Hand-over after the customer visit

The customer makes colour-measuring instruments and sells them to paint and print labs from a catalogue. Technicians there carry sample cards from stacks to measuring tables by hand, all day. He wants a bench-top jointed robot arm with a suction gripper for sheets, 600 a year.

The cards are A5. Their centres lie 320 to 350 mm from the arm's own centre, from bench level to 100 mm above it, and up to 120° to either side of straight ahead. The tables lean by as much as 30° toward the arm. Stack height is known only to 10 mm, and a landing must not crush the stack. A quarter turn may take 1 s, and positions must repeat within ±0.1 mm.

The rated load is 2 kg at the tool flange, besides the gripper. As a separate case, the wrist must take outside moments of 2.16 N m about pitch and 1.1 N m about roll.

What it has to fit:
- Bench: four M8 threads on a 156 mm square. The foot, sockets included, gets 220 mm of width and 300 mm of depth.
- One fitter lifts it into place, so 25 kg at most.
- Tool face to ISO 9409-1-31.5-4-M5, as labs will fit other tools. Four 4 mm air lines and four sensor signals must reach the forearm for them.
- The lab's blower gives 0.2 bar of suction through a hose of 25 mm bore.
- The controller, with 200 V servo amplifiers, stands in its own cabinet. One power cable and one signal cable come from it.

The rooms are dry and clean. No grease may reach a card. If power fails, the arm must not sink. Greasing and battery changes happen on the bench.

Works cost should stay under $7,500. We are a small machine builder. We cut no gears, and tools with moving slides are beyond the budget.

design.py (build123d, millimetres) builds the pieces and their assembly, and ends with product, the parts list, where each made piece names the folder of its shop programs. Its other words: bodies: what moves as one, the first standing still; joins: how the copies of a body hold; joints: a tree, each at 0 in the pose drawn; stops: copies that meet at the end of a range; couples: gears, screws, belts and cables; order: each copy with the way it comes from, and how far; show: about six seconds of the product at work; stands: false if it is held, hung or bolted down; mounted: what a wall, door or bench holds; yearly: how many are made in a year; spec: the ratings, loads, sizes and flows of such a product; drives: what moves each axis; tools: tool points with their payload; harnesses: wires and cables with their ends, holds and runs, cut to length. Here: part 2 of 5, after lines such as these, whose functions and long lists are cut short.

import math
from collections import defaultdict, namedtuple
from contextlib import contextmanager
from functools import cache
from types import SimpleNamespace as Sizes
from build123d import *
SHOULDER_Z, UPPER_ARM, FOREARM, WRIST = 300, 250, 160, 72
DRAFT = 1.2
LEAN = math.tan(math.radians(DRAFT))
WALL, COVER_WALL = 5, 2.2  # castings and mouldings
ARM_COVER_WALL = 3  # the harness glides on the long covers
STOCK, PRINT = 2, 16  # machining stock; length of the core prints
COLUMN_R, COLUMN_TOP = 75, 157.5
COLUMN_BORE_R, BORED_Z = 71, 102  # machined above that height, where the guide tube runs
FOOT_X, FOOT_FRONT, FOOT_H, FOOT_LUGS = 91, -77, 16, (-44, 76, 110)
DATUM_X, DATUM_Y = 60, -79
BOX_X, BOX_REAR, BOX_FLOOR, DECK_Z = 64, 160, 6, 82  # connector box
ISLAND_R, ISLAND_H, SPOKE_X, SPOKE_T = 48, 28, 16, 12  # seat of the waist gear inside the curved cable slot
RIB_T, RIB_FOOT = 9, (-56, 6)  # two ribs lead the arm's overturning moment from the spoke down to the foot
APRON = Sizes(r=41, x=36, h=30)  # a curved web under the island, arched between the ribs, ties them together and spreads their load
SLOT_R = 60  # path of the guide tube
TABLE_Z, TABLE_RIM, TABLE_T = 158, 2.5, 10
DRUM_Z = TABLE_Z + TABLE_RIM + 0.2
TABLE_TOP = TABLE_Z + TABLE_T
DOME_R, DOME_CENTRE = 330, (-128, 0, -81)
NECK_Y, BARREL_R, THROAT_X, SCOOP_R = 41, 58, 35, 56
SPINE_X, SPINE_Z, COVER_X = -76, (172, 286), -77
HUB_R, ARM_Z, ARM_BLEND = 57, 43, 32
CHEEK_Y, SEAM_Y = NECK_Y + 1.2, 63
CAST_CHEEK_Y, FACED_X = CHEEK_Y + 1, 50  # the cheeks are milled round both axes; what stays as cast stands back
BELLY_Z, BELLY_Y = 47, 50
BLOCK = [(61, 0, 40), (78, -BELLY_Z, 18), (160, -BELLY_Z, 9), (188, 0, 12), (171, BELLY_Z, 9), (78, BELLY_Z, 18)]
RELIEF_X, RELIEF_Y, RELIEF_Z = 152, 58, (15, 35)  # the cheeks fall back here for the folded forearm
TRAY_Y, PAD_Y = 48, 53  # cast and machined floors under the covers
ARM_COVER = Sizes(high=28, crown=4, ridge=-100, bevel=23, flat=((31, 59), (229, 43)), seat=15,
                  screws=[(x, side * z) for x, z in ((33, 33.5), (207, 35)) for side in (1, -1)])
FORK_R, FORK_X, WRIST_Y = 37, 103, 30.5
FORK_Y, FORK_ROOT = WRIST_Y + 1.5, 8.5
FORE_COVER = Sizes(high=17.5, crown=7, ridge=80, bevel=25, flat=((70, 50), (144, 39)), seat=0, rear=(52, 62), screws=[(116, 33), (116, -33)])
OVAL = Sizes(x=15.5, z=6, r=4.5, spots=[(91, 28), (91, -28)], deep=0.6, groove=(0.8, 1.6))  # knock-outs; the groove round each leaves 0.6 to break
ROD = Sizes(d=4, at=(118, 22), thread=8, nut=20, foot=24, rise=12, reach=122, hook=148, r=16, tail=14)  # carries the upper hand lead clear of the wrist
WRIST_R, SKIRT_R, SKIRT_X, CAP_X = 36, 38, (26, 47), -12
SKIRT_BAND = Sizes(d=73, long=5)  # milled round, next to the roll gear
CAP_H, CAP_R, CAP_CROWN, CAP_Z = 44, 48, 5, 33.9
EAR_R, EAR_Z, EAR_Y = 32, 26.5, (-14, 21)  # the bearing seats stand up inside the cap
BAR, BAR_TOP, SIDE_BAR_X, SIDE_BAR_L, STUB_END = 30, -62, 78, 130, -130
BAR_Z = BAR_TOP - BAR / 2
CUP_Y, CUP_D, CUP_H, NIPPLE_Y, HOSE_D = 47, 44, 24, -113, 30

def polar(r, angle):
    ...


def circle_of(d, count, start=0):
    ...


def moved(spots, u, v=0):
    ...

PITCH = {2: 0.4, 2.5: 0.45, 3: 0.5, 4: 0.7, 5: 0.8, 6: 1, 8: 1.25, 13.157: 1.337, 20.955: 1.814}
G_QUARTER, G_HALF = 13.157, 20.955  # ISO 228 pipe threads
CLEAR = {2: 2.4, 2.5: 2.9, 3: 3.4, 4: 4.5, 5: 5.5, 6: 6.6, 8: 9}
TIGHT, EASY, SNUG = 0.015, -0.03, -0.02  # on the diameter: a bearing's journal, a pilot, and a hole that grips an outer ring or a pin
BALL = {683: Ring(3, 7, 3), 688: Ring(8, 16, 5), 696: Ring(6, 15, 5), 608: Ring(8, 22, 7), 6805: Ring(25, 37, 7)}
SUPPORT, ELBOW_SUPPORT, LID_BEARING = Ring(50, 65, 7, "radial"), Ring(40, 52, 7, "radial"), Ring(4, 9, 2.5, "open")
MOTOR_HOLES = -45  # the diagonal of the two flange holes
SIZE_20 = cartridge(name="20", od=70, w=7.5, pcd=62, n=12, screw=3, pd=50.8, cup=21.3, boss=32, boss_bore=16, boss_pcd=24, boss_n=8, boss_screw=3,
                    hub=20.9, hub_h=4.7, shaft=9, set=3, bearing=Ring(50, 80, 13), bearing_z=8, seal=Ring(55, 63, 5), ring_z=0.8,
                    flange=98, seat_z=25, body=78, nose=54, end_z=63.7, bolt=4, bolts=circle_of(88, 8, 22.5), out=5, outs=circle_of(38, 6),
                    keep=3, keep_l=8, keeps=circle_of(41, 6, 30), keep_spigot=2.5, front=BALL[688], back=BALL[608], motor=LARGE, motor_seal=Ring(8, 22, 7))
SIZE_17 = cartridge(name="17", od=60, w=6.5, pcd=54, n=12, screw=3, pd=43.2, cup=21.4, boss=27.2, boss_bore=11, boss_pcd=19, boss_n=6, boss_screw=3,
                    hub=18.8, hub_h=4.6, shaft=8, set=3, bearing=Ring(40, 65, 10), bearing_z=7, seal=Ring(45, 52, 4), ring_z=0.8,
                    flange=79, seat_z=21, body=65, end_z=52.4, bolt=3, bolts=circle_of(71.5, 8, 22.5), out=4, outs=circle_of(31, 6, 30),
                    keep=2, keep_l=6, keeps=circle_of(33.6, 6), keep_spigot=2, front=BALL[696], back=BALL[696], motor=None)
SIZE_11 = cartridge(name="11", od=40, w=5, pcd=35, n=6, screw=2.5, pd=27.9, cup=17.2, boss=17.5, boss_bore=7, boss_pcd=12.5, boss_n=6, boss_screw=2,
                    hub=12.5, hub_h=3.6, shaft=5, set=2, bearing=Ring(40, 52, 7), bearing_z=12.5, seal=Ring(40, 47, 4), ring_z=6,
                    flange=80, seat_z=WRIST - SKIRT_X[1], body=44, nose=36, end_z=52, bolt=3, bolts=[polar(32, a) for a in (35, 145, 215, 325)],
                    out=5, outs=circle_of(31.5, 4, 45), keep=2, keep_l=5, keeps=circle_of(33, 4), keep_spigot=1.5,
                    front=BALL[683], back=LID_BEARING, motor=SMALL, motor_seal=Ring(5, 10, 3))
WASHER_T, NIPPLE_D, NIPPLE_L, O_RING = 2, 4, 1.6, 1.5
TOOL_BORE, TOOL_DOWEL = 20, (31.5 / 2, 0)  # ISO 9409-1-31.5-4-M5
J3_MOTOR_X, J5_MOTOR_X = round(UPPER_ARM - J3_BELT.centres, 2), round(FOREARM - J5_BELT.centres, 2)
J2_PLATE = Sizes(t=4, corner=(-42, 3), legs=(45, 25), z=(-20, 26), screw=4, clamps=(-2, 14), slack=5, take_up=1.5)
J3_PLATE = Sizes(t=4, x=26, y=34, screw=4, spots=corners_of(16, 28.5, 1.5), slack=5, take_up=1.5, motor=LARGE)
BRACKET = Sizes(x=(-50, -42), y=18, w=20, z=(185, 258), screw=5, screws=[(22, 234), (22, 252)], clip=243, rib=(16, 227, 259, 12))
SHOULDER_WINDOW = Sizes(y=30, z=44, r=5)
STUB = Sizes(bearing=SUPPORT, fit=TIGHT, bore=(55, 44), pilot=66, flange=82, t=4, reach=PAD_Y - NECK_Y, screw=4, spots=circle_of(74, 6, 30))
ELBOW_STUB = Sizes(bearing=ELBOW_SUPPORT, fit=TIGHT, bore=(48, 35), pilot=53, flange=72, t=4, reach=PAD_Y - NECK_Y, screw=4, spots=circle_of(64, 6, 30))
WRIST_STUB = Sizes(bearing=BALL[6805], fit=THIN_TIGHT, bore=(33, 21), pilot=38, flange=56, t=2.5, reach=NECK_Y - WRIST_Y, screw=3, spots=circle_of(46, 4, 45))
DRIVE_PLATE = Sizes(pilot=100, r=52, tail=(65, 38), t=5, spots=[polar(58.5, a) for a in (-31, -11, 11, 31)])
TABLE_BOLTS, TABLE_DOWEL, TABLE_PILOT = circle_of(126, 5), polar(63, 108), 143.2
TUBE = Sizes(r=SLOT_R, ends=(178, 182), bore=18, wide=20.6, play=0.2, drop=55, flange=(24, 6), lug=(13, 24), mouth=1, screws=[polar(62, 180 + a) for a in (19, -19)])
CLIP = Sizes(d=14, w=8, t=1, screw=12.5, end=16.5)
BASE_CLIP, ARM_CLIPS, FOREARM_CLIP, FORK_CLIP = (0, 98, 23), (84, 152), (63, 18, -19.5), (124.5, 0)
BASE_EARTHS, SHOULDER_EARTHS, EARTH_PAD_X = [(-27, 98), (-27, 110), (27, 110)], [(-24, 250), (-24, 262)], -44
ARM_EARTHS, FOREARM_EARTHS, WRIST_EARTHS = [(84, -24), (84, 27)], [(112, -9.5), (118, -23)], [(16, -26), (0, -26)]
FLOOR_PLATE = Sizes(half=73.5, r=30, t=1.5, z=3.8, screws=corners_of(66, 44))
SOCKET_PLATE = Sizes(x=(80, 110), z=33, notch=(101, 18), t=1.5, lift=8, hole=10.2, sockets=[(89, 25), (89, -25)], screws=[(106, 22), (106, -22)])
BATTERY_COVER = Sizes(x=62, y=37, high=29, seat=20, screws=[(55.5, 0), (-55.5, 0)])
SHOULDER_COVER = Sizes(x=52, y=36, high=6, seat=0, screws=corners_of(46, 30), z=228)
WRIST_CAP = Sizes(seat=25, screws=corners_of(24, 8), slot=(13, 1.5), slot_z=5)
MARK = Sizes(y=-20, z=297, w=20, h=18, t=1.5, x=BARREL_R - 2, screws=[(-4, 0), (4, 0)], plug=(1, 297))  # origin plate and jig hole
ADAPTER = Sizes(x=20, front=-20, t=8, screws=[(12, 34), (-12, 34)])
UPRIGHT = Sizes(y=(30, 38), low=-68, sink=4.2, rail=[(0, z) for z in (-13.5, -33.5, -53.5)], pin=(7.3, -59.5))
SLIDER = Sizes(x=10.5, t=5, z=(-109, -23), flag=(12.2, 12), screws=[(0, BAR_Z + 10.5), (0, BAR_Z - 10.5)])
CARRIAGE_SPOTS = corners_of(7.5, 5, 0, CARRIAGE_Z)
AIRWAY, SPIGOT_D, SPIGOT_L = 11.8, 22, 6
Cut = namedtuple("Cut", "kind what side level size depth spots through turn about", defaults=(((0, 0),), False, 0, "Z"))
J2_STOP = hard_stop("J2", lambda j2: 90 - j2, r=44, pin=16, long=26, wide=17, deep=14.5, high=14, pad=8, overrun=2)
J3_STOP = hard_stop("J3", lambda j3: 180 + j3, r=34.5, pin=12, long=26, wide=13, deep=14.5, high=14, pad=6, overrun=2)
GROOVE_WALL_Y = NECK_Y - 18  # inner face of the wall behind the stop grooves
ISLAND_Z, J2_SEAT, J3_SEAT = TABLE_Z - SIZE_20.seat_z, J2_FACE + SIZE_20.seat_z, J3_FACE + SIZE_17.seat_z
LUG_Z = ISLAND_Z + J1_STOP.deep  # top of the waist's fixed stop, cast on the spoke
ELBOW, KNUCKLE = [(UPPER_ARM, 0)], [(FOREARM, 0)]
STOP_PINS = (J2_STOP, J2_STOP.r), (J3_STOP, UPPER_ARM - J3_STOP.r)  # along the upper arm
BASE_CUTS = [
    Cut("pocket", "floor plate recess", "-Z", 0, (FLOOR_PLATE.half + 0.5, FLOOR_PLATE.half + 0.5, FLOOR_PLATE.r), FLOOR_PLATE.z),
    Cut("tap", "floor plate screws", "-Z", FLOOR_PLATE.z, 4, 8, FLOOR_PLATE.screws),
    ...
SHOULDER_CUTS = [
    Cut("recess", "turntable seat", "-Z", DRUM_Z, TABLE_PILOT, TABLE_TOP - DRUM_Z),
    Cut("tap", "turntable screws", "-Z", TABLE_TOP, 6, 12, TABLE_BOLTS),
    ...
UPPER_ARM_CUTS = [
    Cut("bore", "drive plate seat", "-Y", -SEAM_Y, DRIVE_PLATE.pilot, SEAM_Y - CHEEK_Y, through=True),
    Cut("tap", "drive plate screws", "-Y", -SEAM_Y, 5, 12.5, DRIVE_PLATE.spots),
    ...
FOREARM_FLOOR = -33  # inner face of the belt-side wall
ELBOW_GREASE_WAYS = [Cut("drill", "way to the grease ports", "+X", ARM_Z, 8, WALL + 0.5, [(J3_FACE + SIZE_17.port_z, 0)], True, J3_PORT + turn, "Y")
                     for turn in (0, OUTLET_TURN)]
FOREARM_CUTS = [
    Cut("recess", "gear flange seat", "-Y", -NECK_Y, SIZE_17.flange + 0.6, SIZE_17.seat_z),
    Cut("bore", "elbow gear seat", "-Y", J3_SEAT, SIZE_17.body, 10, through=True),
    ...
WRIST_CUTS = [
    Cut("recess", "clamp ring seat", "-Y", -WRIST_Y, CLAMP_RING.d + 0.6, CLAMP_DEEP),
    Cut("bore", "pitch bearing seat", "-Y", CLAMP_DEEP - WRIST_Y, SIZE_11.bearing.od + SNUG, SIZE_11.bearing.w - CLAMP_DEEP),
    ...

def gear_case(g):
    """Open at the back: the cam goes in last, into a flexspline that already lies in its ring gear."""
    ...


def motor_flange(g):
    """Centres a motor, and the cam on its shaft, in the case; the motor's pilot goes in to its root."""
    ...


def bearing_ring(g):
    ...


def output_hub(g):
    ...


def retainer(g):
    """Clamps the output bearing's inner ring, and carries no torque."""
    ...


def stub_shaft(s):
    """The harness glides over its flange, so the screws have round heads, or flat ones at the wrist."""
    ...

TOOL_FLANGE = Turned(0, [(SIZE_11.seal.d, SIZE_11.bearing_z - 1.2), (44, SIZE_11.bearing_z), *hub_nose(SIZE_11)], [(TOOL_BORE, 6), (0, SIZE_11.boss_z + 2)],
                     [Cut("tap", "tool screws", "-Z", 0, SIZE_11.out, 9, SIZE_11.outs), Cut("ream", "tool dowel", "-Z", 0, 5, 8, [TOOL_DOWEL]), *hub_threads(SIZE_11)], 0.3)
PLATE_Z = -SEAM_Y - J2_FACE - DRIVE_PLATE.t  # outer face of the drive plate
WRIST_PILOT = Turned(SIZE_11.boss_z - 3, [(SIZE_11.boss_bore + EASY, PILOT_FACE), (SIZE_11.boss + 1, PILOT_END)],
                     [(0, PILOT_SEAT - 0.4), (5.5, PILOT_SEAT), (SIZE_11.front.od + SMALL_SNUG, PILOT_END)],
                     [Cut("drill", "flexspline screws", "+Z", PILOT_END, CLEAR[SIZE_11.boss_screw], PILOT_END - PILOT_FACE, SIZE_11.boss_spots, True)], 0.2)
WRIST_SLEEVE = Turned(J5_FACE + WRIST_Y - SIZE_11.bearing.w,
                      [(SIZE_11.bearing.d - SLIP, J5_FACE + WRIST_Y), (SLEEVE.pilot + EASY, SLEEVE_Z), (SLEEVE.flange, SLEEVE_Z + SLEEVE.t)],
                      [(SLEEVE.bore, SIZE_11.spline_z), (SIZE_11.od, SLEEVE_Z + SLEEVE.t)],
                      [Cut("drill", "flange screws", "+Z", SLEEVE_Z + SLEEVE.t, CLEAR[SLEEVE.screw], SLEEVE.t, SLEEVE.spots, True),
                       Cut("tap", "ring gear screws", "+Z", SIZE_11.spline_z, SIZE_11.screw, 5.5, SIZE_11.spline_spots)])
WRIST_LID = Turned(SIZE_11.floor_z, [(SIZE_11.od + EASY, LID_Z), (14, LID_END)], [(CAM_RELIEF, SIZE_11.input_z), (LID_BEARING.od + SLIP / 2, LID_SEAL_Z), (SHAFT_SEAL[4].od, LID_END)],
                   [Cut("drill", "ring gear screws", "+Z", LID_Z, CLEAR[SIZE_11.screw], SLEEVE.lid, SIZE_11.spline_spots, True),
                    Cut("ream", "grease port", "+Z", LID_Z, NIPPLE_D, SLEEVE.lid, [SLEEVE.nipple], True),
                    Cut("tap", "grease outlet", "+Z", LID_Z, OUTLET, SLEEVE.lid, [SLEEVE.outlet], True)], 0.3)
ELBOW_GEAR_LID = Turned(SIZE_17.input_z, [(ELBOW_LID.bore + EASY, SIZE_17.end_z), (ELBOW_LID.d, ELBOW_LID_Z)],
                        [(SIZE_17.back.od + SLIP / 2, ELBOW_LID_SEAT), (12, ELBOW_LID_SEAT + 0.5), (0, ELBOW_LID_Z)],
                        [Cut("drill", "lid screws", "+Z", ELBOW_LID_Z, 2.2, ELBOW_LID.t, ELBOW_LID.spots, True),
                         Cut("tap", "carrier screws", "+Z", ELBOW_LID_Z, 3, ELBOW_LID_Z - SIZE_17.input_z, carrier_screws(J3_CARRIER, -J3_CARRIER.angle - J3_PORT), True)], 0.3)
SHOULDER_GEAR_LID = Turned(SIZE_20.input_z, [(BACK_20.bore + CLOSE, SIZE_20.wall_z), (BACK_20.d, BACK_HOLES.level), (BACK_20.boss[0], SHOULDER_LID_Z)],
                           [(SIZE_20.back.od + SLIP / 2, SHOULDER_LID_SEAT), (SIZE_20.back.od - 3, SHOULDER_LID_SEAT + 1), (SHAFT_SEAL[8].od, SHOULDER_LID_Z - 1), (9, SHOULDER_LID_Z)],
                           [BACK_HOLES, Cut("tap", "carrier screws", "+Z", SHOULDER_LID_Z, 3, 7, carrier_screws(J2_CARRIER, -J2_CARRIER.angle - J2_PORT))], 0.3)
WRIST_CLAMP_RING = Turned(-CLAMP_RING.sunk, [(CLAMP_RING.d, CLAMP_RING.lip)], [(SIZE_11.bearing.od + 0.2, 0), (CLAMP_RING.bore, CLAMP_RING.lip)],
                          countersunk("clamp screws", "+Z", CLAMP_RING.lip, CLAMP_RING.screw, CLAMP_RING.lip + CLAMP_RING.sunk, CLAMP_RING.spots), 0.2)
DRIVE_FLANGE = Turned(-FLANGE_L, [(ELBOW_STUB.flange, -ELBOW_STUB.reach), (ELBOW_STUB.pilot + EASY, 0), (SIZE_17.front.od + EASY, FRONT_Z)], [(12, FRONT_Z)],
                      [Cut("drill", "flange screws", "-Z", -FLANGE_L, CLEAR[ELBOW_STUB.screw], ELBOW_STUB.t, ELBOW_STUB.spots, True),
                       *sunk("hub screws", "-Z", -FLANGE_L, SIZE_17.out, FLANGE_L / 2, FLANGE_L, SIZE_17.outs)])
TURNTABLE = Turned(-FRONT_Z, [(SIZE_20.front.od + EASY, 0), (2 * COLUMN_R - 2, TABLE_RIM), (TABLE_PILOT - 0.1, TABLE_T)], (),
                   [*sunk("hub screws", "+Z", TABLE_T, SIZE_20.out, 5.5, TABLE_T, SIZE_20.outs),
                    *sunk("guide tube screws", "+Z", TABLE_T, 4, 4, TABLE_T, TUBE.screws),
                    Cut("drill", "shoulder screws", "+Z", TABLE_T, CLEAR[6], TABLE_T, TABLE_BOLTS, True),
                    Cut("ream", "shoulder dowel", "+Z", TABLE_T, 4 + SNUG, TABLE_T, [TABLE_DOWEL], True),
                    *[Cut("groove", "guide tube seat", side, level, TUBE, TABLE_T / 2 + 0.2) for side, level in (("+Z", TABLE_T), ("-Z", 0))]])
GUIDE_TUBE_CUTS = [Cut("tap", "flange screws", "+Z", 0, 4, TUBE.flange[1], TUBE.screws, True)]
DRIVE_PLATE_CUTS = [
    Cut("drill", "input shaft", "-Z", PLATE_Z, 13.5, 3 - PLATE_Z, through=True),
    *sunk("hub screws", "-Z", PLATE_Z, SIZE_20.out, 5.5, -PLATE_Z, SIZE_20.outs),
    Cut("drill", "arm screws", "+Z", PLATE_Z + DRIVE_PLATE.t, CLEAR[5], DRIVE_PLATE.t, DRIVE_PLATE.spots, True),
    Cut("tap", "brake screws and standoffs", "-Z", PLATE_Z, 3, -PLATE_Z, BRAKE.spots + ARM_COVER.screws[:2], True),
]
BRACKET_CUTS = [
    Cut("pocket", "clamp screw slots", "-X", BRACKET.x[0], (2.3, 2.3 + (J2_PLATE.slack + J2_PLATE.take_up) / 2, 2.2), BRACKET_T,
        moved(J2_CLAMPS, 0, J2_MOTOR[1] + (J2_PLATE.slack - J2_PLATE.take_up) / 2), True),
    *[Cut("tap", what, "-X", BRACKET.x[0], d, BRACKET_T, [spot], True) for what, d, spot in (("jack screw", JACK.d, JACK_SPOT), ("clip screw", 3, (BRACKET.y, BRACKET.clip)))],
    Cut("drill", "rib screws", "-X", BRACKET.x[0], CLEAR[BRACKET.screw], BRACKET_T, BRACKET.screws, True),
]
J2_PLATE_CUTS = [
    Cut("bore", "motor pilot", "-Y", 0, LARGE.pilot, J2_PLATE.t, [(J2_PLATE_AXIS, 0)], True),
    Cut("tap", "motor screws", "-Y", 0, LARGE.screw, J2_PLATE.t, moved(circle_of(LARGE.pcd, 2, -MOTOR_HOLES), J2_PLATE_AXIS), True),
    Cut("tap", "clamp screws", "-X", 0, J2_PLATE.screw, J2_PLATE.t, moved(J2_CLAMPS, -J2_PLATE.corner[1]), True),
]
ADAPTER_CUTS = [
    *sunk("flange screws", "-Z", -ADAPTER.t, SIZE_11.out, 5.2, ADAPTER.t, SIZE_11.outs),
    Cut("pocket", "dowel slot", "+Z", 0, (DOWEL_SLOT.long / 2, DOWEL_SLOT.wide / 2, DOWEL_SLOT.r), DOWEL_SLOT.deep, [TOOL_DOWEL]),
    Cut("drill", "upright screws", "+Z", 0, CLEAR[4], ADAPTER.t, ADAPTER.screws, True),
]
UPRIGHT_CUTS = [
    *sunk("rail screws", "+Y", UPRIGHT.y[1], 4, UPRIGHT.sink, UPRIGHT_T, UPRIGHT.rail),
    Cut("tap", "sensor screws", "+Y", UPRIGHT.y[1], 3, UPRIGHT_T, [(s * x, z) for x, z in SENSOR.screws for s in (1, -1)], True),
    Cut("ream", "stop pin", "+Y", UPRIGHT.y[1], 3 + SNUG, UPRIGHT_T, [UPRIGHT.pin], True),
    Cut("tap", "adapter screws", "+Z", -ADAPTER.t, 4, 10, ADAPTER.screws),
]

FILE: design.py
SLIDER_CUTS = [Cut("drill", "carriage and bar screws", "-Y", BAR / 2, CLEAR[3], SLIDER.t, CARRIAGE_SPOTS + SLIDER.screws, True)]
CROSS_END = SIDE_BAR_X - BAR / 2


def socket_cuts(side, level):
    """A cemented joint's socket, opened into the bar's airway."""
    return [Cut("recess", "socket", side, level, SPIGOT_D, SPIGOT_L + 0.3), Cut("drill", "cross airway", side, level, AIRWAY - 0.8, BAR / 2)]


CROSS_BAR_CUTS = [Cut("drill", "airway", "+X", CROSS_END + SPIGOT_L, AIRWAY, CROSS_END + SPIGOT_L + 8),
                  Cut("drill", "airway", "-X", -CROSS_END - SPIGOT_L, AIRWAY, CROSS_END + SPIGOT_L + 8), *socket_cuts("-Y", -BAR / 2),
                  Cut("tap", "slider screws", "+Y", BAR / 2, 3, 9, moved(SLIDER.screws, 0, -BAR_Z))]
HOSE_BAR_CUTS = [Cut("drill", "airway", "+Y", SPIGOT_L - BAR / 2, AIRWAY, SPIGOT_L - BAR / 2 - NIPPLE_Y),
                 Cut("tap", "hose nipple G1/2", "+Z", BAR / 2, G_HALF, 16, [(0, NIPPLE_Y)])]


def side_bar_cuts(hand):
    return [Cut("drill", "airway", "+Y", SIDE_BAR_L / 2, AIRWAY, SIDE_BAR_L / 2 + CUP_Y + 8), Cut("tap", "plug G1/4", "+Y", SIDE_BAR_L / 2, G_QUARTER, 10.5),
            Cut("tap", "cups G1/4", "-Z", -BAR / 2, G_QUARTER, 10.5, [(0, CUP_Y), (0, -CUP_Y)]), *socket_cuts("-X" if hand > 0 else "+X", -hand * BAR / 2)]


# ======== Sketches and simple solids

def outline(*corners):
    """A polygon; a third number rounds that corner."""
    turn = sum(a[0] * b[1] - a[1] * b[0] for a, b in zip(corners, corners[1:] + corners[:1]))
    with BuildSketch() as sketch:
        Polygon(*[c[:2] for c in corners[::1 if turn > 0 else -1]], align=None)
        for c in corners:
            if len(c) > 2 and c[2] > 0:
                fillet(sketch.vertices().sort_by_distance((c[0], c[1], 0))[0], c[2])
    return sketch.sketch


def window(u0, u1, v0, v1, r=0):
    return outline((u0, v0, r), (u1, v0, r), (u1, v1, r), (u0, v1, r))


def discs(r, *spots):
    with BuildSketch() as sketch:
        with Locations(*(spots or [(0, 0)])):
            Circle(r)
    return sketch.sketch


def slots(length, width, *spots, angle=0):
    with BuildSketch() as sketch:
        with Locations(*spots):
            SlotOverall(length, width, rotation=angle)
    return sketch.sketch


def arc_slot(r, ends, width):
    start, end = ends
    with BuildSketch() as sketch:
        SlotArc(Edge.make_three_point_arc(*[polar(r, a) for a in (start, (start + end) / 2, end)]), width)
    return sketch.sketch


def sector(inner, outer, start, end, corner):
    """Part of a ring, with round corners."""
    with BuildSketch() as sketch:
        with BuildLine():
            arcs = [CenterArc((0, 0), r, start, end - start, mode=Mode.PRIVATE) for r in (inner, outer)]
            add(arcs)
            Line(arcs[0] @ 0, arcs[1] @ 0)
            Line(arcs[0] @ 1, arcs[1] @ 1)
        make_face()
        fillet(sketch.vertices(), corner)
    return sketch.sketch


def hull(x0, r0, x1, r1):
    """Two circles on the X axis with their tangents."""
    angle = math.degrees(math.acos((r0 - r1) / (x1 - x0)))
    (a, b), (c, d) = polar(r0, angle), polar(r1, angle)
    with BuildSketch() as sketch:
        with BuildLine():
            ThreePointArc((x0 + a, b), (x0 - r0, 0), (x0 + a, -b))
            Line((x0 + a, -b), (x1 + c, -d))
            ThreePointArc((x1 + c, -d), (x1 + r1, 0), (x1 + c, d))
            Line((x1 + c, d), (x0 + a, b))
        make_face()
    return sketch.sketch


def inset(shape, amount):
    with BuildSketch() as sketch:
        add(shape)
        offset(amount=-amount)
    return sketch.sketch


def prism(sketch, axis, start, end, taper=0):
    """A sketch drawn in the two other axes (X: y, z; Y: x, z; Z: x, y), extruded from start to end."""
    plane = {"X": Plane.YZ.offset(start), "Y": Plane.XZ.offset(-start), "Z": Plane.XY.offset(start)}[axis]
    way = (end - start) * (-1 if axis == "Y" else 1)
    with BuildPart() as body:
        with BuildSketch(plane):
            add(sketch)
        extrude(amount=way, taper=taper)
    return body.part


def lathe(profile):
    """A closed (r, z) profile revolved about Z."""
    with BuildPart() as body:
        with BuildSketch(Plane.XZ):
            add(outline(*profile))
        revolve(axis=Axis.Z)
    return body.part


def both_sides(half):
    """Corners on one side of the second axis, and their mirror image."""
    return [*half, *[(-c[0], *c[1:]) for c in half[::-1] if c[0]]]


def pad(half, low, high):
    """Outline of a raised seat that lies across the parting, drafted both ways."""
    return outline(*both_sides([(0, low - half * LEAN), (half, low, 3), (half, high, 3), (0, high + half * LEAN)]))


# ======== Outer bodies of the links

@cache
def base_skin():
    front, rear, back = FOOT_LUGS
    plan = [(0, FOOT_FRONT), (FOOT_X, FOOT_FRONT + FOOT_X * LEAN, 3), (FOOT_X, front, 3), (COLUMN_R + 3, front + 4, 3),
            (COLUMN_R + 3, rear - 1, 3), (FOOT_X, rear, 3), (FOOT_X, back, 3), (BOX_X - 2, back + 2)]
    fall = FOOT_X * LEAN / 2
    with BuildPart() as skin:
        add(prism(outline(*both_sides(plan)), "Z", 0, FOOT_H + 2))
        add(prism(outline(*both_sides([(FOOT_X, 0), (FOOT_X, FOOT_H - fall), (0, FOOT_H + fall)])), "Y", DATUM_Y, BOX_REAR), mode=Mode.INTERSECT)
        add(prism(pad(DATUM_X, 3.5, FOOT_H - 2), "Y", DATUM_Y, FOOT_FRONT + 4))
        add(prism(discs(COLUMN_R), "Z", 0, COLUMN_TOP))
        add(prism(window(-BOX_X, BOX_X, 20, BOX_REAR, 6), "Z", 0, DECK_Z))
    return skin.part


def neck_profile(wall=0):
    """Side view of the shoulder's neck: flat spine, barrel and scooped throat."""
    axis, top = Vector(0, SHOULDER_Z), Vector(SPINE_X + wall, SPINE_Z[1] - wall / 4)
    barrel, scoop = BARREL_R - wall, SCOOP_R + wall
    fall = math.degrees(math.acos((THROAT_X + SCOOP_R) / (BARREL_R + SCOOP_R)))
    centre = axis + Vector(*polar(BARREL_R + SCOOP_R, -fall))
    rise = math.degrees(math.atan2(top.Y - axis.Y, top.X) - math.acos(barrel / (top - axis).length))
    back, chin, toe = axis + Vector(*polar(barrel, rise)), axis + Vector(*polar(barrel, -fall)), centre + Vector(*polar(scoop, 232))
    with BuildSketch() as sketch:
        with BuildLine():
            ThreePointArc(toe, centre - Vector(scoop, 0), chin)
            ThreePointArc(chin, axis + Vector(0, barrel), back)
            Polyline(back, top, (top.X, SPINE_Z[0] + wall), (toe.X, SPINE_Z[0] + wall), toe)
        make_face()
        fillet(sketch.vertices().sort_by_distance(top)[0], 14 - wall)
    return sketch.sketch


def shoulder_body(wall, low):
    with BuildPart() as body:
        add(prism(discs(COLUMN_R - wall), "Z", low, SHOULDER_Z), rotation=(0, 0, 180))
        with Locations(DOME_CENTRE):
            Sphere(DOME_R - wall, rotation=(90, 0, -90), mode=Mode.INTERSECT)
        fillet(body.faces().filter_by(GeomType.SPHERE).edges(), 3)
        for side in (1, -1):
            add(prism(neck_profile(wall), "Y", 0, side * (NECK_Y - wall), 0 if wall else DRAFT))
    return body.part


@cache
def shoulder_skin():
    c = SHOULDER_COVER
    with BuildPart() as skin:
        add(shoulder_body(0, DRUM_Z))
        add(prism(pad(c.y + 1, c.z - c.x - 0.5, c.z + c.x + 0.5), "X", COVER_X, SPINE_X + 3))
    return skin.part


def arm_outline(wall=0):
    with BuildSketch() as sketch:
        Circle(HUB_R - wall)
        with Locations((UPPER_ARM / 2, 0)):
            SlotCenterToCenter(UPPER_ARM, 2 * (ARM_Z - wall))
        fillet(sketch.vertices().filter_by(lambda v: 0 < v.X < HUB_R), ARM_BLEND + wall)
    return sketch.sketch


def arm_block(wall, half_width):
    """The bellied box that joins the two cheeks."""
    belly_r = (BELLY_Y ** 2 + (BELLY_Z - ARM_Z) ** 2) / (2 * (BELLY_Z - ARM_Z))
    with BuildPart() as block:
        add(prism(inset(outline(*BLOCK), wall) if wall else outline(*BLOCK), "Y", -half_width, half_width))
        for side in (1, -1):
            add(prism(discs(belly_r - wall, (0, side * (BELLY_Z - 0.2 - belly_r))), "X", 0, UPPER_ARM), mode=Mode.INTERSECT)
    return block.part


def fork_gap(half):
    """Section (y, z) of the room between two cheeks, drafted from the parting."""
    return outline(*both_sides([(half + 70 * LEAN, -70), (half, 0), (half + 70 * LEAN, 70)]))


def cheek_pads():
    """Outlines of the milled faces inside the upper arm's two forks."""
    return [blank(discs(HUB_R), window(FACED_X, HUB_R, -HUB_R, HUB_R)), discs(ARM_Z, *ELBOW)]


@cache
def upper_arm_skin():
    with BuildPart() as relief:
        for side in (1, -1):
            section = [(CHEEK_Y - 1, side * (RELIEF_Z[0] - 1)), (RELIEF_Y, side * RELIEF_Z[1], 6), (RELIEF_Y + 0.5, side * (ARM_Z + 7))]
            add(prism(outline(*both_sides(section)), "X", RELIEF_X, UPPER_ARM))
        add(prism(discs(ARM_Z, (UPPER_ARM, 0)), "Y", -SEAM_Y, SEAM_Y), mode=Mode.SUBTRACT)
        add(prism(outline(*BLOCK), "Y", -SEAM_Y, SEAM_Y), mode=Mode.SUBTRACT)
    with BuildPart() as skin:
        add(prism(arm_outline(), "Y", -SEAM_Y, SEAM_Y))
        add(prism(fork_gap(CAST_CHEEK_Y), "X", -2 * HUB_R, UPPER_ARM + 2 * ARM_Z), mode=Mode.SUBTRACT)
        add(relief.part, mode=Mode.SUBTRACT)
        add([prism(face, "Y", side * CHEEK_Y, side * TRAY_Y) for face in cheek_pads() for side in (1, -1)])
        add(arm_block(0, RELIEF_Y - 3))
    return skin.part


def wrist_gap(stock=0):
    """The room in the forearm's fork, seen from above. All three sides are milled."""
    return window(FORK_X + stock, FOREARM + 2 * FORK_R, stock - FORK_Y, FORK_Y - stock, FORK_ROOT - stock)


@cache
def forearm_skin():
    return prism(hull(0, ARM_Z, FOREARM, FORK_R), "Y", -NECK_Y, NECK_Y)


@cache
def wrist_skin():
    with BuildPart() as skin:
        add(prism(discs(SKIRT_R), "X", *SKIRT_X))
        add(lathe([(0, SKIRT_X[0] - 6), (SKIRT_R - 8, SKIRT_X[0] - 6), (SKIRT_R, SKIRT_X[0]), (0, SKIRT_X[0])]), rotation=(0, 90, 0))
        add(prism(discs(WRIST_R), "Y", -WRIST_Y, WRIST_Y))
        add(prism(window(CAP_X, WRIST, -WRIST, WRIST), "Y", -WRIST_Y, WRIST_Y), mode=Mode.INTERSECT)
        with BuildSketch(mode=Mode.PRIVATE) as ear:
            Circle(EAR_R)
            Rectangle(2 * EAR_R + 2, 2 * EAR_Z, mode=Mode.INTERSECT)
        add([prism(ear.sketch, "Y", y, math.copysign(WRIST_Y, y)) for y in EAR_Y])
    return skin.part


# ======== Outer bodies of the covers: rim on z = 0, drawn along +Z. With a wall they give the room inside.

def crowned(plan, cover, wall):
    """Drafted sides under a face that is crowned across, domed behind the start of its ridge, and bevelled at its ends."""
    crown_r = (ARM_Z ** 2 + cover.crown ** 2) / (2 * cover.crown)
    (x0, r0), (x1, r1) = cover.flat
    top, run = cover.high - wall / math.cos(math.radians(cover.bevel)), 1 / math.tan(math.radians(cover.bevel))
    with BuildPart() as body:
        add(prism(plan, "Z", 0, cover.high + 1, 2))
        with BuildSketch(Plane.XY.offset(cover.high - crown_r)):
            add(hull(cover.ridge, crown_r - wall, 400, crown_r - wall))
            split(bisect_by=Plane.XZ)
        revolve(axis=Axis((0, 0, cover.high - crown_r), (1, 0, 0)), mode=Mode.INTERSECT)
        add(prism(hull(x0, r0 + (top + 1) * run, x1, r1 + (top + 1) * run), "Z", -1, cover.high + 2, 90 - cover.bevel), mode=Mode.INTERSECT)
        sides = body.faces().filter_by(lambda f: abs(f.normal_at().Z) < 0.1).edges()
        face = body.faces().filter_by(lambda f: f.normal_at().Z > 0.5).edges()
        fillet([e for e in face if e in sides], 3.2 - wall if wall <= COVER_WALL else 1.4)
    return body.part


@cache
def arm_cover_body(wall=0):
    return crowned(arm_outline(wall + 0.3), ARM_COVER, wall)


@cache
def forearm_cover_body(wall=0):
    tip, corner = FORE_COVER.rear
    rear_r = (ARM_Z ** 2 + (corner - tip) ** 2) / (2 * (corner - tip))
    with BuildSketch() as plan:
        add(hull(0, ARM_Z - wall - 0.3, FOREARM, FORK_R - wall - 0.3))
        add(hull(tip + rear_r, rear_r - wall, 2 * FOREARM, rear_r), mode=Mode.INTERSECT)
        fillet(plan.vertices().filter_by(lambda v: v.X < corner + 5 and abs(v.Y) > 20), 6 - wall)
    return crowned(plan.sketch, FORE_COVER, wall)


@cache
def wrist_cap_body(wall=0):
    with BuildPart() as body:
        add(prism(window(wall - CAP_Z, CAP_Z - wall, wall - WRIST_Y, WRIST_Y - wall), "Z", 0, CAP_H + 1, 1.5))
        with BuildSketch(Plane.YZ):
            with BuildLine():
                top, axis, y = CAP_H - wall, CAP_H - CAP_R, WRIST_Y + 1
                ThreePointArc((-y, 2 * axis - top + CAP_CROWN), (0, 2 * axis - top), (y, 2 * axis - top + CAP_CROWN))
                Polyline((y, 2 * axis - top + CAP_CROWN), (y, axis), (-y, axis), (-y, 2 * axis - top + CAP_CROWN))
            make_face()
        revolve(axis=Axis((0, 0, axis), (0, 1, 0)), mode=Mode.INTERSECT)
        fillet(body.edges().filter_by(lambda e: abs(e.center().Y) < 1 and e.center().Z > 1), 5 - wall)
        fillet(body.edges().filter_by(lambda e: abs(e.center().Y) > WRIST_Y / 2 and e.center().Z > 1), 3.2 - wall)
    return body.part


def box_cover_body(cover, wall=0):
    with BuildPart() as body:
        add(prism(window(wall - cover.x, cover.x - wall, wall - cover.y, cover.y - wall, 7 - wall), "Z", 0, cover.high - wall, 2))
        fillet(body.faces().sort_by(Axis.Z)[-1].edges(), 3.2 - wall)
    return body.part


# ======== Cutting features

def on(side, level, spot=(0, 0)):
    """The place of a spot on a face, with Z out of the metal."""
    point = list(spot)
    point.insert("XYZ".index(side[1]), level)
    return Location(point, {"+X": (0, 90, 0), "-X": (0, -90, 0), "+Y": (-90, 0, 0), "-Y": (90, 0, 0), "+Z": (0, 0, 0), "-Z": (180, 0, 0)}[side])


def mouths(cut):
    return [Rot(**{cut.about: cut.turn}) * on(cut.side, cut.level, spot) for spot in cut.spots]


def pilot_hole(cut):
    """Diameter and depth of the drilling under a thread or a reamed hole."""
    if cut.kind == "tap":
        return round((cut.size - PITCH[cut.size]) * 20) / 20, cut.depth + 2 * PITCH[cut.size]
    return (round(cut.size - 0.2, 1), cut.depth + 1) if cut.kind == "ream" else (cut.size, cut.depth)


def hole_tool(cut):
    r, lead = cut.size / 2, {"bore": 0.5, "ream": 0.3}.get(cut.kind, 0)
    if cut.kind == "countersink":
        return lathe([(0, 0), (r, 0), (0, -cut.depth)])
    mouth = [(0, 0), (r + lead, 0), (r, -lead)] if lead else [(0, 0), (r, 0)]
    if cut.through or cut.kind not in ("drill", "tap", "ream"):
        return lathe([*mouth, (r, -cut.depth), (0, -cut.depth)])
    d, depth = pilot_hole(cut)
    step = [(d / 2, -cut.depth), (d / 2, -depth)] if depth > cut.depth else []
    return lathe([*mouth, (r, -cut.depth), *step, (0, -depth - d / 2 * math.tan(math.radians(20)))])


def cut_outline(cut):
    with BuildSketch() as sketch:
        with Locations(*cut.spots):
            if cut.kind == "groove":
                add(arc_slot(cut.size.r, cut.size.ends, cut.size.wide))
            else:
                u, v, *corner = cut.size
                add(window(-u, u, -v, v, *corner))
    return sketch.sketch


def machine(cuts):
    """Takes a table of features out of the part that is being built."""
    for cut in cuts:
        if cut.kind in ("pocket", "flat", "groove"):
            add(prism(cut_outline(cut), cut.side[1], cut.level, cut.level - cut.depth * int(cut.side[0] + "1")), mode=Mode.SUBTRACT)
        else:
            tool = hole_tool(cut)
            with Locations(*mouths(cut)):
                add(tool, mode=Mode.SUBTRACT)


def contour(piece, inside=False):
    """(r, z) along the outside or the bore of a turned piece, with a lead-in on every outer corner."""
    steps, way = (piece.inside, -1) if inside else (piece.outside, 1)
    points, start = [], piece.start
    for k, (d, end) in enumerate(steps):
        rises = [way * (d - steps[n][0]) / 2 if 0 <= n < len(steps) else 9 for n in (k - 1, k + 1)]
        a, b = (round(min(piece.edge, 0.4 * rise, 0.35 * (end - start)), 2) if d and rise > 0.4 else 0 for rise in rises)
        points += [(d / 2 - way * a, start)] * bool(a) + [(d / 2, start + a), (d / 2, end - b)] + [(d / 2 - way * b, end)] * bool(b)
        start = end
    return points


def turned(piece):
    bore = contour(piece, inside=True) or [(0, piece.start), (0, piece.outside[-1][1])]
    with BuildPart() as part:
        with BuildSketch(Plane.XZ):
            add(outline(*contour(piece), *bore[::-1]))
        revolve(axis=Axis.Z)
        machine(piece.cuts)
    return part.part

# ======== Castings: the skin, less the room that the core leaves, less the machined features

@cache
def base_room():
    with BuildPart() as room:
        add(prism(discs(COLUMN_BORE_R), "Z", -PRINT, BORED_Z))
        add(prism(discs(COLUMN_BORE_R - STOCK), "Z", BORED_Z, COLUMN_TOP + PRINT))
        add(prism(window(WALL - BOX_X, BOX_X - WALL, BOX_FLOOR, DECK_Z - 7, 3), "Y", 30, BOX_REAR - 8))
        add(prism(window(-50, 50, 12, 72, 6), "Y", BOX_REAR - 9, BOX_REAR + PRINT))
        add(prism(window(-37, 37, 84, 150, 6), "Z", DECK_Z - 8, DECK_Z + PRINT))
        with BuildSketch(Plane.XY.offset(ISLAND_Z)):  # the gear's island hangs on one spoke
            Circle(ISLAND_R)
            add(window(-SPOKE_X, SPOKE_X, -COLUMN_R, 0))
            fillet(vertices().filter_by(lambda v: abs(abs(v.X) - SPOKE_X) < 0.1 and v.Y > -SLOT_R), 4)
            Circle(SIZE_20.body / 2 - STOCK, mode=Mode.SUBTRACT)
        extrude(amount=-ISLAND_H, mode=Mode.SUBTRACT)
        under, inner = ISLAND_Z - ISLAND_H, SPOKE_X - RIB_T
        hem = under - APRON.h
        with BuildPart(mode=Mode.SUBTRACT):
            add(prism(blank(discs(ISLAND_R), discs(APRON.r)), "Z", hem, under))
            add(prism(blank(outline(*both_sides([(APRON.x, under), (SPOKE_X, hem)])), discs(inner, (0, hem))), "Y", -COLUMN_R, 0), mode=Mode.INTERSECT)
        rib = outline((-COLUMN_R, under), (-APRON.r, under), (-APRON.r, hem), RIB_FOOT, (-COLUMN_R, RIB_FOOT[1]))
        add([prism(rib, "X", side * inner, side * SPOKE_X) for side in (1, -1)], mode=Mode.SUBTRACT)
        add(prism(window(0.5 - inner, inner - 0.5, 1 - COLUMN_BORE_R, -0.5 - ISLAND_R, 4), "Z", under, ISLAND_Z - SPOKE_T, 3))
        lug = outline(*both_sides([(SPOKE_X, -COLUMN_R), (SPOKE_X, -68), (8.5, -62), (8.5, -SIZE_20.flange / 2 - STOCK)]))
        add(prism(lug, "Z", ISLAND_Z, LUG_Z + STOCK), mode=Mode.SUBTRACT)
        add(prism(discs(6, (CLIP.screw, BASE_CLIP[1]), *BASE_EARTHS), "Z", 0, BASE_CLIP[2] + 1.5), mode=Mode.SUBTRACT)
    return room.part


def make_base():
    with BuildPart() as base:
        add(base_skin())
        add(base_room(), mode=Mode.SUBTRACT)
        machine(BASE_CUTS)
    return base.part


def groove_wall(stop, outer):
    """The wall is thick only behind a stop groove."""
    spare = math.degrees((stop.wide / 2 + 4) / stop.r)
    return prism(sector(stop.r - stop.wide, outer, stop.ends[0] - spare, stop.ends[1] + spare, 1), "Y", GROOVE_WALL_Y, NECK_Y)


@cache
def shoulder_room():
    axis, w = (0, SHOULDER_Z), SHOULDER_WINDOW
    with BuildPart() as room:
        add(shoulder_body(WALL, DRUM_Z - PRINT))
        for x, y in [*TABLE_BOLTS, TABLE_DOWEL]:
            add(prism(slots(26, 14, (1.1 * x, 1.1 * y), angle=math.degrees(math.atan2(y, x))), "Z", TABLE_TOP - STOCK, TABLE_TOP + 18), mode=Mode.SUBTRACT)
        add(prism(discs(BARREL_R - 3, axis), "Y", -NECK_Y, J2_SEAT + 11), mode=Mode.SUBTRACT)
        add(prism(discs(BARREL_R - 3, axis), "Y", NECK_Y - 9.5, NECK_Y), mode=Mode.SUBTRACT)
        add(Pos(0, 0, SHOULDER_Z) * groove_wall(J2_STOP, BARREL_R - 1), mode=Mode.SUBTRACT)
        add(prism(window(-30, 8, MARK.z - 7, MARK.z + 7, 4), "X", BARREL_R - 13, BARREL_R), mode=Mode.SUBTRACT)  # pad behind the origin plate
        edge, low, high, thick = BRACKET.rib
        add(prism(window(edge, NECK_Y, low, high, 2), "X", BRACKET.x[1] - STOCK, BRACKET.x[1] + thick), mode=Mode.SUBTRACT)
        (y, low), (_, high) = SHOULDER_EARTHS
        add(prism(window(-NECK_Y, y + 6, low - 6, high + 6, 4), "X", EARTH_PAD_X - STOCK, EARTH_PAD_X + thick), mode=Mode.SUBTRACT)
        add(prism(discs(SIZE_20.flange / 2 - STOCK, axis), "Y", -NECK_Y - PRINT, J2_SEAT - STOCK))
        add(prism(discs(SIZE_20.body / 2 - STOCK, axis), "Y", -NECK_Y, 0))
        add(prism(discs(SUPPORT.od / 2 - STOCK, axis), "Y", 0, NECK_Y + PRINT))
        add(prism(window(-w.y, w.y, SHOULDER_COVER.z - w.z, SHOULDER_COVER.z + w.z, w.r), "X", SPINE_X - PRINT, SPINE_X + 8))
    return room.part


def make_shoulder():
    with BuildPart() as shoulder:
        add(shoulder_skin())
        add(shoulder_room(), mode=Mode.SUBTRACT)
        machine(SHOULDER_CUTS)
    return shoulder.part


def arm_tray(side):
    """The hollow of one cheek, under its cover."""
    top, pad = side * (SEAM_Y + PRINT), side * (PAD_Y + STOCK)
    channel = [(side * TRAY_Y, 12, 4), (side * SEAM_Y, 31), (top, 31), (top, -31), (side * SEAM_Y, -31), (side * TRAY_Y, -12, 4)]
    with BuildPart() as tray:
        add(prism(arm_outline(WALL), "Y", side * TRAY_Y, top))
        add(prism(window(-HUB_R, RELIEF_X - WALL, -HUB_R, HUB_R), "Y", 0, top), mode=Mode.INTERSECT)
        add(prism(outline(*channel), "X", RELIEF_X - 10, UPPER_ARM - 10))
        add(prism(discs(ARM_Z + 1, *ELBOW), "Y", 0, pad), mode=Mode.SUBTRACT)
        add(prism(discs(ELBOW_STUB.flange / 2, *ELBOW), "Y", pad, top))
        if side > 0:
            add(prism(discs(ARM_Z + 1), "Y", 0, pad), mode=Mode.SUBTRACT)
            add([prism(discs(s.pin / 2 + 6, (x, 0)), "Y", 0, pad) for s, x in STOP_PINS], mode=Mode.SUBTRACT)
            add(prism(discs(6.5, *ARM_COVER.screws[:2], *[(x, CLIP.screw) for x in ARM_CLIPS], *ARM_EARTHS), "Y", 0, SEAM_Y + STOCK), mode=Mode.SUBTRACT)
        else:
            add(prism(discs(DRIVE_PLATE.tail[0]), "Y", 0, top), mode=Mode.SUBTRACT)
            add(prism(window(J3_MOTOR_X - 25, J3_MOTOR_X + 31, -ARM_Z, ARM_Z), "Y", 0, pad), mode=Mode.SUBTRACT)
    return tray.part


@cache
def upper_arm_room():
    top = SEAM_Y + PRINT
    with BuildPart() as room:
        add(arm_block(WALL, TRAY_Y - WALL))
        add([arm_tray(1), arm_tray(-1)])
        add(prism(window(84, J3_MOTOR_X + 22 + J3_PLATE.slack, -22, 22, 4), "Y", -top, 0))
        add(prism(window(96, 144, -27, 27, 8), "Y", 0, top))
        add(prism(discs(DRIVE_PLATE.pilot / 2 - STOCK), "Y", -top, 0))
        add(prism(discs(STUB.pilot / 2 - STOCK), "Y", 0, top))
        add(prism(discs(ELBOW_STUB.pilot / 2 - STOCK, *ELBOW), "Y", -top, top))
    return room.part


def make_upper_arm():
    with BuildPart() as arm:
        add(upper_arm_skin())
        add(upper_arm_room(), mode=Mode.SUBTRACT)
        machine(UPPER_ARM_CUTS)
    return arm.part


@cache
def forearm_room():
    x, y, z = FOREARM_CLIP
    with BuildPart() as room:
        add(prism(hull(0, ARM_Z - 4.5, FOREARM, FORK_R - 4.5), "Y", FOREARM_FLOOR + 1.5, NECK_Y + PRINT))
        add(prism(window(-ARM_Z, FORK_X - WALL, -ARM_Z, ARM_Z), "Y", -NECK_Y, NECK_Y + PRINT), mode=Mode.INTERSECT)
        with BuildSketch() as far_wall:
            add(window(-ARM_Z, FORK_X, -ARM_Z, ARM_Z))
            add(outline((FORE_COVER.rear[0] + 3, 0, 60), (x - 2, -ARM_Z), (FORK_X + 1, -ARM_Z), (FORK_X + 1, ARM_Z), (x - 2, ARM_Z)), mode=Mode.SUBTRACT)
        add(prism(far_wall.sketch, "Y", NECK_Y - 4, NECK_Y + PRINT), mode=Mode.SUBTRACT)
        add([prism(discs(ARM_Z), "Y", NECK_Y - 9.5, NECK_Y), groove_wall(J3_STOP, ARM_Z + 2)], mode=Mode.SUBTRACT)
        add(prism(discs(ARM_Z + 1), "Y", -NECK_Y, J3_SEAT + 10), mode=Mode.SUBTRACT)
        add(prism(slots(20, 10, (x, z - CLIP.screw - 5), angle=90), "Y", y - 13, y), mode=Mode.SUBTRACT)
        add(prism(discs(SIZE_17.flange / 2 - STOCK), "Y", -NECK_Y - PRINT, J3_SEAT - STOCK))
        add(prism(discs(SIZE_17.body / 2 - STOCK), "Y", -NECK_Y, 0))
        add(prism(discs(ELBOW_SUPPORT.od / 2 - STOCK), "Y", 0, NECK_Y + PRINT))
        add(prism(window(J5_MOTOR_X - 14.5, FORK_X - WALL, -13.5, 13.5, 2), "Y", -NECK_Y - PRINT, 0))
    return room.part


def make_forearm():
    with BuildPart() as forearm:
        add(forearm_skin())
        add([forearm_room(), prism(wrist_gap(), "Z", -ARM_Z, ARM_Z)], mode=Mode.SUBTRACT)
        machine(FOREARM_CUTS + ELBOW_GREASE_WAYS)
    return forearm.part


@cache
def wrist_room():
    with BuildPart() as room:
        add(prism(window(*EAR_Y, -19, 19, 4), "X", -EAR_R - PRINT, 19.5))
        add(prism(discs(SIZE_11.body / 2 - STOCK), "X", 19.5, SKIRT_X[1] + PRINT))
        add(prism(discs(WRIST_STUB.bearing.od / 2 - STOCK), "Y", 0, WRIST_Y + PRINT))
    return room.part


def make_wrist_housing():
    with BuildPart() as housing:
        add(wrist_skin())
        add([wrist_room(), prism(blank(discs(SKIRT_R + 1), discs(SKIRT_BAND.d / 2)), "X", SKIRT_X[1] - SKIRT_BAND.long, SKIRT_X[1])], mode=Mode.SUBTRACT)
        machine(WRIST_CUTS)
    return housing.part


# ======== Moulded covers

Moulding = namedtuple("Moulding", "body bosses hollows notches wall")


def moulding(body, cover, floor, hollows=(), notches=(), wall=COVER_WALL):
    """A shell's body, its screw bosses, what the cavity sinks into it from outside, and the notches that the core leaves in its rim."""
    with BuildPart() as bosses:
        add(prism(discs(4.6, *cover.screws), "Z", cover.seat, cover.seat + 25, -1.5))
        for x, y in cover.screws[2:] * (cover is ARM_COVER):  # these two stand close to the wall and are joined to it
            add(prism(slots(14, 9, (x, y + math.copysign(2.6, y)), angle=90), "Z", cover.seat, cover.seat + 25, -1.5))
        add(body(COVER_WALL / 2), mode=Mode.INTERSECT)
    well = lathe([(0, cover.seat), (1.7, cover.seat), (1.7 + floor * LEAN / 2, cover.seat + floor), (3.05, cover.seat + floor), (3.5, cover.seat + 25), (0, cover.seat + 25)])
    return Moulding(body, bosses.part, [*[Pos(*spot) * well for spot in cover.screws], *hollows], notches, wall)


def shell(m):
    with BuildPart() as cover:
        add(m.body(0))
        add(m.body(m.wall), mode=Mode.SUBTRACT)
        add(m.bosses)
        add([*m.hollows, *m.notches], mode=Mode.SUBTRACT)
    return cover.part


SCREW_FLOOR, FORE_FLOOR = 3, 7  # plastic under the cover screws' heads


def arm_cover_moulding():
    return moulding(arm_cover_body, ARM_COVER, SCREW_FLOOR, wall=ARM_COVER_WALL)


def forearm_cover_moulding(knock_outs=True):
    """One mould with two pairs of inserts: the ovals break out over the air ports, and are only sunk on the cable side."""
    (wide, deep), hollows = OVAL.groove, []
    for x, z in OVAL.spots:
        field = window(x - OVAL.x, x + OVAL.x, z - OVAL.z, z + OVAL.z, OVAL.r)
        with BuildPart() as island:
            add(prism(inset(field, wide), "Z", 8, FORE_COVER.high, 2))
            add(Pos(0, 0, -OVAL.deep) * forearm_cover_body(), mode=Mode.INTERSECT)
        with BuildPart() as oval:
            add(prism(field, "Z", 8, FORE_COVER.high, -2))
            add(Pos(0, 0, -deep if knock_outs else -OVAL.deep) * forearm_cover_body(), mode=Mode.SUBTRACT)
            if knock_outs:
                add(island.part, mode=Mode.SUBTRACT)
        hollows.append(oval.part)
    return moulding(forearm_cover_body, FORE_COVER, FORE_FLOOR, hollows)


def wrist_cap_moulding():
    return moulding(wrist_cap_body, WRIST_CAP, SCREW_FLOOR, notches=[prism(discs(EAR_R + 0.8, (0, CAP_X)), "Y", -FORK_Y, FORK_Y)])


def box_cover_moulding(cover):
    return moulding(lambda wall: box_cover_body(cover, wall), cover, SCREW_FLOOR)


def make_arm_cover():
    return shell(arm_cover_moulding())


def make_forearm_belt_cover():
    return shell(forearm_cover_moulding())


SOCKET_HOLES = Cut("drill", "hand sockets", "+Z", FORE_COVER.high, 15, 8, SOCKET_PLATE.sockets, True)
ROD_HOLE = Cut("drill", "cable support", "+Z", FORE_COVER.high, 9, 8, [(ROD.at[0], -ROD.at[1])], True)


def make_forearm_cable_cover():
    with BuildPart() as cover:
        add(shell(forearm_cover_moulding(knock_outs=False)))
        machine([SOCKET_HOLES, ROD_HOLE])
    return cover.part


CAP_SLOT = Cut("pocket", "pry slot", "+X", CAP_Z, (WRIST_CAP.slot[0] / 2, WRIST_CAP.slot[1] / 2, 0.7), 1.5, [(0, WRIST_CAP.slot_z)])


def make_wrist_cap():
    with BuildPart() as cap:
        add(shell(wrist_cap_moulding()))
        machine([CAP_SLOT])
    return cap.part


def make_battery_cover():
    return shell(box_cover_moulding(BATTERY_COVER))


def make_shoulder_cover():
    return shell(box_cover_moulding(SHOULDER_COVER))


# ======== Turned pieces

def make_gear_case(g):
    return turned(gear_case(g))


def make_motor_flange(g):
    return turned(motor_flange(g))


def make_bearing_ring(g):
    return turned(bearing_ring(g))


def make_output_hub(g):
    return turned(output_hub(g))


def make_retainer(g):
    return turned(retainer(g))


def make_stub_shaft(s):
    return turned(stub_shaft(s))


def make_input_shaft(shaft):
    return turned(shaft)


def make_tool_flange():
    return turned(TOOL_FLANGE)


def make_wrist_sleeve():
    return turned(WRIST_SLEEVE)


def make_wrist_clamp_ring():
    return turned(WRIST_CLAMP_RING)


def make_wrist_gear_lid():
    return turned(WRIST_LID)


def make_elbow_gear_lid():
    return turned(ELBOW_GEAR_LID)


def make_shoulder_gear_lid():
    return turned(SHOULDER_GEAR_LID)


def make_wrist_gear_pilot():
    return turned(WRIST_PILOT)


def make_drive_flange():
    return turned(DRIVE_FLANGE)


def make_turntable():
    return turned(TURNTABLE)


# ======== Bent rod: from the forearm's face along +Y, rising, with a hook toward the gripper

ROD_ARM = Pos(0, ROD.foot, ROD.r) * Rot(ROD.rise, 0, 0) * Pos(0, 0, -ROD.r)
ROD_TAIL = ROD_ARM * Pos(ROD.r, ROD.reach, 0) * Rot(0, 0, -ROD.hook) * Pos(-ROD.r, 0, 0)


def make_cable_support():
    with BuildPart() as rod:
        with BuildLine():
            foot = Line((0, -ROD.thread, 0), (0, ROD.foot, 0))
            rise = TangentArc(foot @ 1, ROD_ARM.position, tangent=foot % 1)
            arm = Line(rise @ 1, rise @ 1 + rise % 1 * ROD.reach)
            hook = TangentArc(arm @ 1, ROD_TAIL.position, tangent=arm % 1)
            Line(hook @ 1, hook @ 1 + hook % 1 * ROD.tail)
        with BuildSketch(Plane.XZ.offset(ROD.thread)):
            Circle(ROD.d / 2)
        sweep()
    return rod.part


# ======== Milled pieces

def pilot_boss(d, high):
    return lathe([(0, 0), (d / 2, 0), (d / 2, high - 0.4), (d / 2 - 0.4, high), (0, high)])


def drive_plate_outline():
    reach, half = DRIVE_PLATE.tail
    with BuildSketch() as sketch:
        Circle(reach)
        add(window(0, reach + 1, -half, half), mode=Mode.INTERSECT)
        Circle(DRIVE_PLATE.r)
        fillet(sketch.vertices().filter_by(lambda v: abs(abs(v.Y) - half) < 0.1), 9)
    return sketch.sketch


def make_drive_plate():
    seat = PLATE_Z + DRIVE_PLATE.t
    with BuildPart() as plate:
        add(prism(drive_plate_outline(), "Z", PLATE_Z, seat))
        with Locations((0, 0, seat)):
            add(pilot_boss(DRIVE_PLATE.pilot + EASY, -seat))
        add(pilot_boss(BALL[688].od + EASY, 3))
        machine(DRIVE_PLATE_CUTS)
    return plate.part


def tube_sector(half_angle):
    return sector(SLOT_R - TUBE.wide / 2 - 0.1, SLOT_R + TUBE.wide / 2 + 0.1, 180 - half_angle, 180 + half_angle, 1.5)


def tube_section(width):
    return arc_slot(TUBE.r, TUBE.ends, width)


def make_guide_tube():
    with BuildPart() as guide:
        for half_angle, depth in (TUBE.flange, TUBE.lug):
            add(prism(tube_sector(half_angle), "Z", -depth, 0))
        add(prism(tube_section(TUBE.wide - TUBE.play), "Z", -TUBE.drop, TABLE_T))
        add(prism(tube_section(TUBE.bore), "Z", -TUBE.drop, TABLE_T), mode=Mode.SUBTRACT)
        ends = guide.faces().sort_by(Axis.Z)
        fillet([edge for end in (ends[0], ends[-1]) for edge in end.inner_wires()[0].edges()], TUBE.mouth)
        machine(GUIDE_TUBE_CUTS)
    return guide.part


def make_motor_bracket():
    with BuildPart() as bracket:
        add(prism(window(*BRACKET.x, BRACKET.y - BRACKET.w / 2, BRACKET.y + BRACKET.w / 2), "Z", *BRACKET.z))
        machine(BRACKET_CUTS)
    return bracket.part


def make_shoulder_motor_plate():
    with BuildPart() as plate:
        with BuildSketch(Plane.XY.offset(J2_PLATE.z[0])):
            Rectangle(J2_PLATE.legs[0], J2_PLATE.t, align=Align.MIN)
            Rectangle(J2_PLATE.t, J2_PLATE.legs[1], align=Align.MIN)
        extrude(amount=J2_PLATE.z[1] - J2_PLATE.z[0])
        machine(J2_PLATE_CUTS)
    return plate.part


def make_gripper_adapter():
    with BuildPart() as adapter:
        add(prism(window(-ADAPTER.x, ADAPTER.x, ADAPTER.front, UPRIGHT.y[1], 1), "Z", -ADAPTER.t, 0))
        add(pilot_boss(TOOL_BORE + EASY, 3))
        machine(ADAPTER_CUTS)
    return adapter.part


def make_gripper_upright():
    with BuildPart() as upright:
        add(prism(window(-ADAPTER.x, ADAPTER.x, UPRIGHT.low, -ADAPTER.t), "Y", *UPRIGHT.y))
        machine(UPRIGHT_CUTS)
    return upright.part


def make_gripper_slider():
    x, (low, top), (reach, high) = SLIDER.x, SLIDER.z, SLIDER.flag
    face = outline((-x, low, 1), (x, low, 1), (x, top, 1), (-reach, top, 1), (-reach, top - high, 2), (-x, top - high - 4, 6))
    with BuildPart() as slider:
        add(prism(face, "Y", BAR / 2, BAR / 2 + SLIDER.t))
        machine(SLIDER_CUTS)
    return slider.part


BAR_EDGE = 2.5


def suction_bar(axis, start, end, spigots, cuts):
    with BuildPart() as bar:
        add(prism(window(-BAR / 2, BAR / 2, -BAR / 2, BAR / 2, BAR_EDGE), axis, start, end))
        for sign in spigots:
            with Locations(on(sign + axis, end if sign == "+" else start)):
                add(pilot_boss(SPIGOT_D - 0.1, SPIGOT_L))
        machine(cuts)
    return bar.part

def make_cross_bar():
    return suction_bar("X", -CROSS_END, CROSS_END, "+-", CROSS_BAR_CUTS)


def make_hose_bar():
    return suction_bar("Y", STUB_END, -BAR / 2, "+", HOSE_BAR_CUTS)


def make_side_bar(hand):
    right = suction_bar("Y", -SIDE_BAR_L / 2, SIDE_BAR_L / 2, "", side_bar_cuts(1))
    return right if hand > 0 else mirror(right, about=Plane.YZ)


# ======== Laser-cut plates: outline with its openings, thickness, and the holes that are drilled afterwards

Plate = namedtuple("Plate", "blank t cuts", defaults=((),))


def blank(shape, *openings):
    with BuildSketch() as sketch:
        add(shape)
        for opening in openings:
            add(opening, mode=Mode.SUBTRACT)
    return sketch.sketch


def flat_plate(p):
    with BuildPart() as plate:
        extrude(p.blank, amount=p.t, dir=(0, 0, 1))
        machine(p.cuts)
    return plate.part


def motor_plate(p):
    """+X points at the gear."""
    travel = slots(CLEAR[p.screw] + p.slack + p.take_up, CLEAR[p.screw], *moved(p.spots, (p.take_up - p.slack) / 2))
    return Plate(blank(window(-p.x, p.x, -p.y, p.y, 4), discs(p.motor.pilot / 2 + 0.15), travel), p.t,
                 [Cut("tap", "motor screws", "+Z", p.t, p.motor.screw, p.t, circle_of(p.motor.pcd, 2, MOTOR_HOLES), True)])


def flexspline_washer(g):
    return Plate(blank(discs(g.boss / 2 + 0.7), discs(g.shaft / 2 + 0.6), discs(CLEAR[g.boss_screw] / 2, *g.boss_spots)), WASHER_T)


def floor_plate():
    half = FLOOR_PLATE.half
    return Plate(blank(window(-half, half, -half, half, FLOOR_PLATE.r), discs(CLEAR[4] / 2, *FLOOR_PLATE.screws)), FLOOR_PLATE.t)
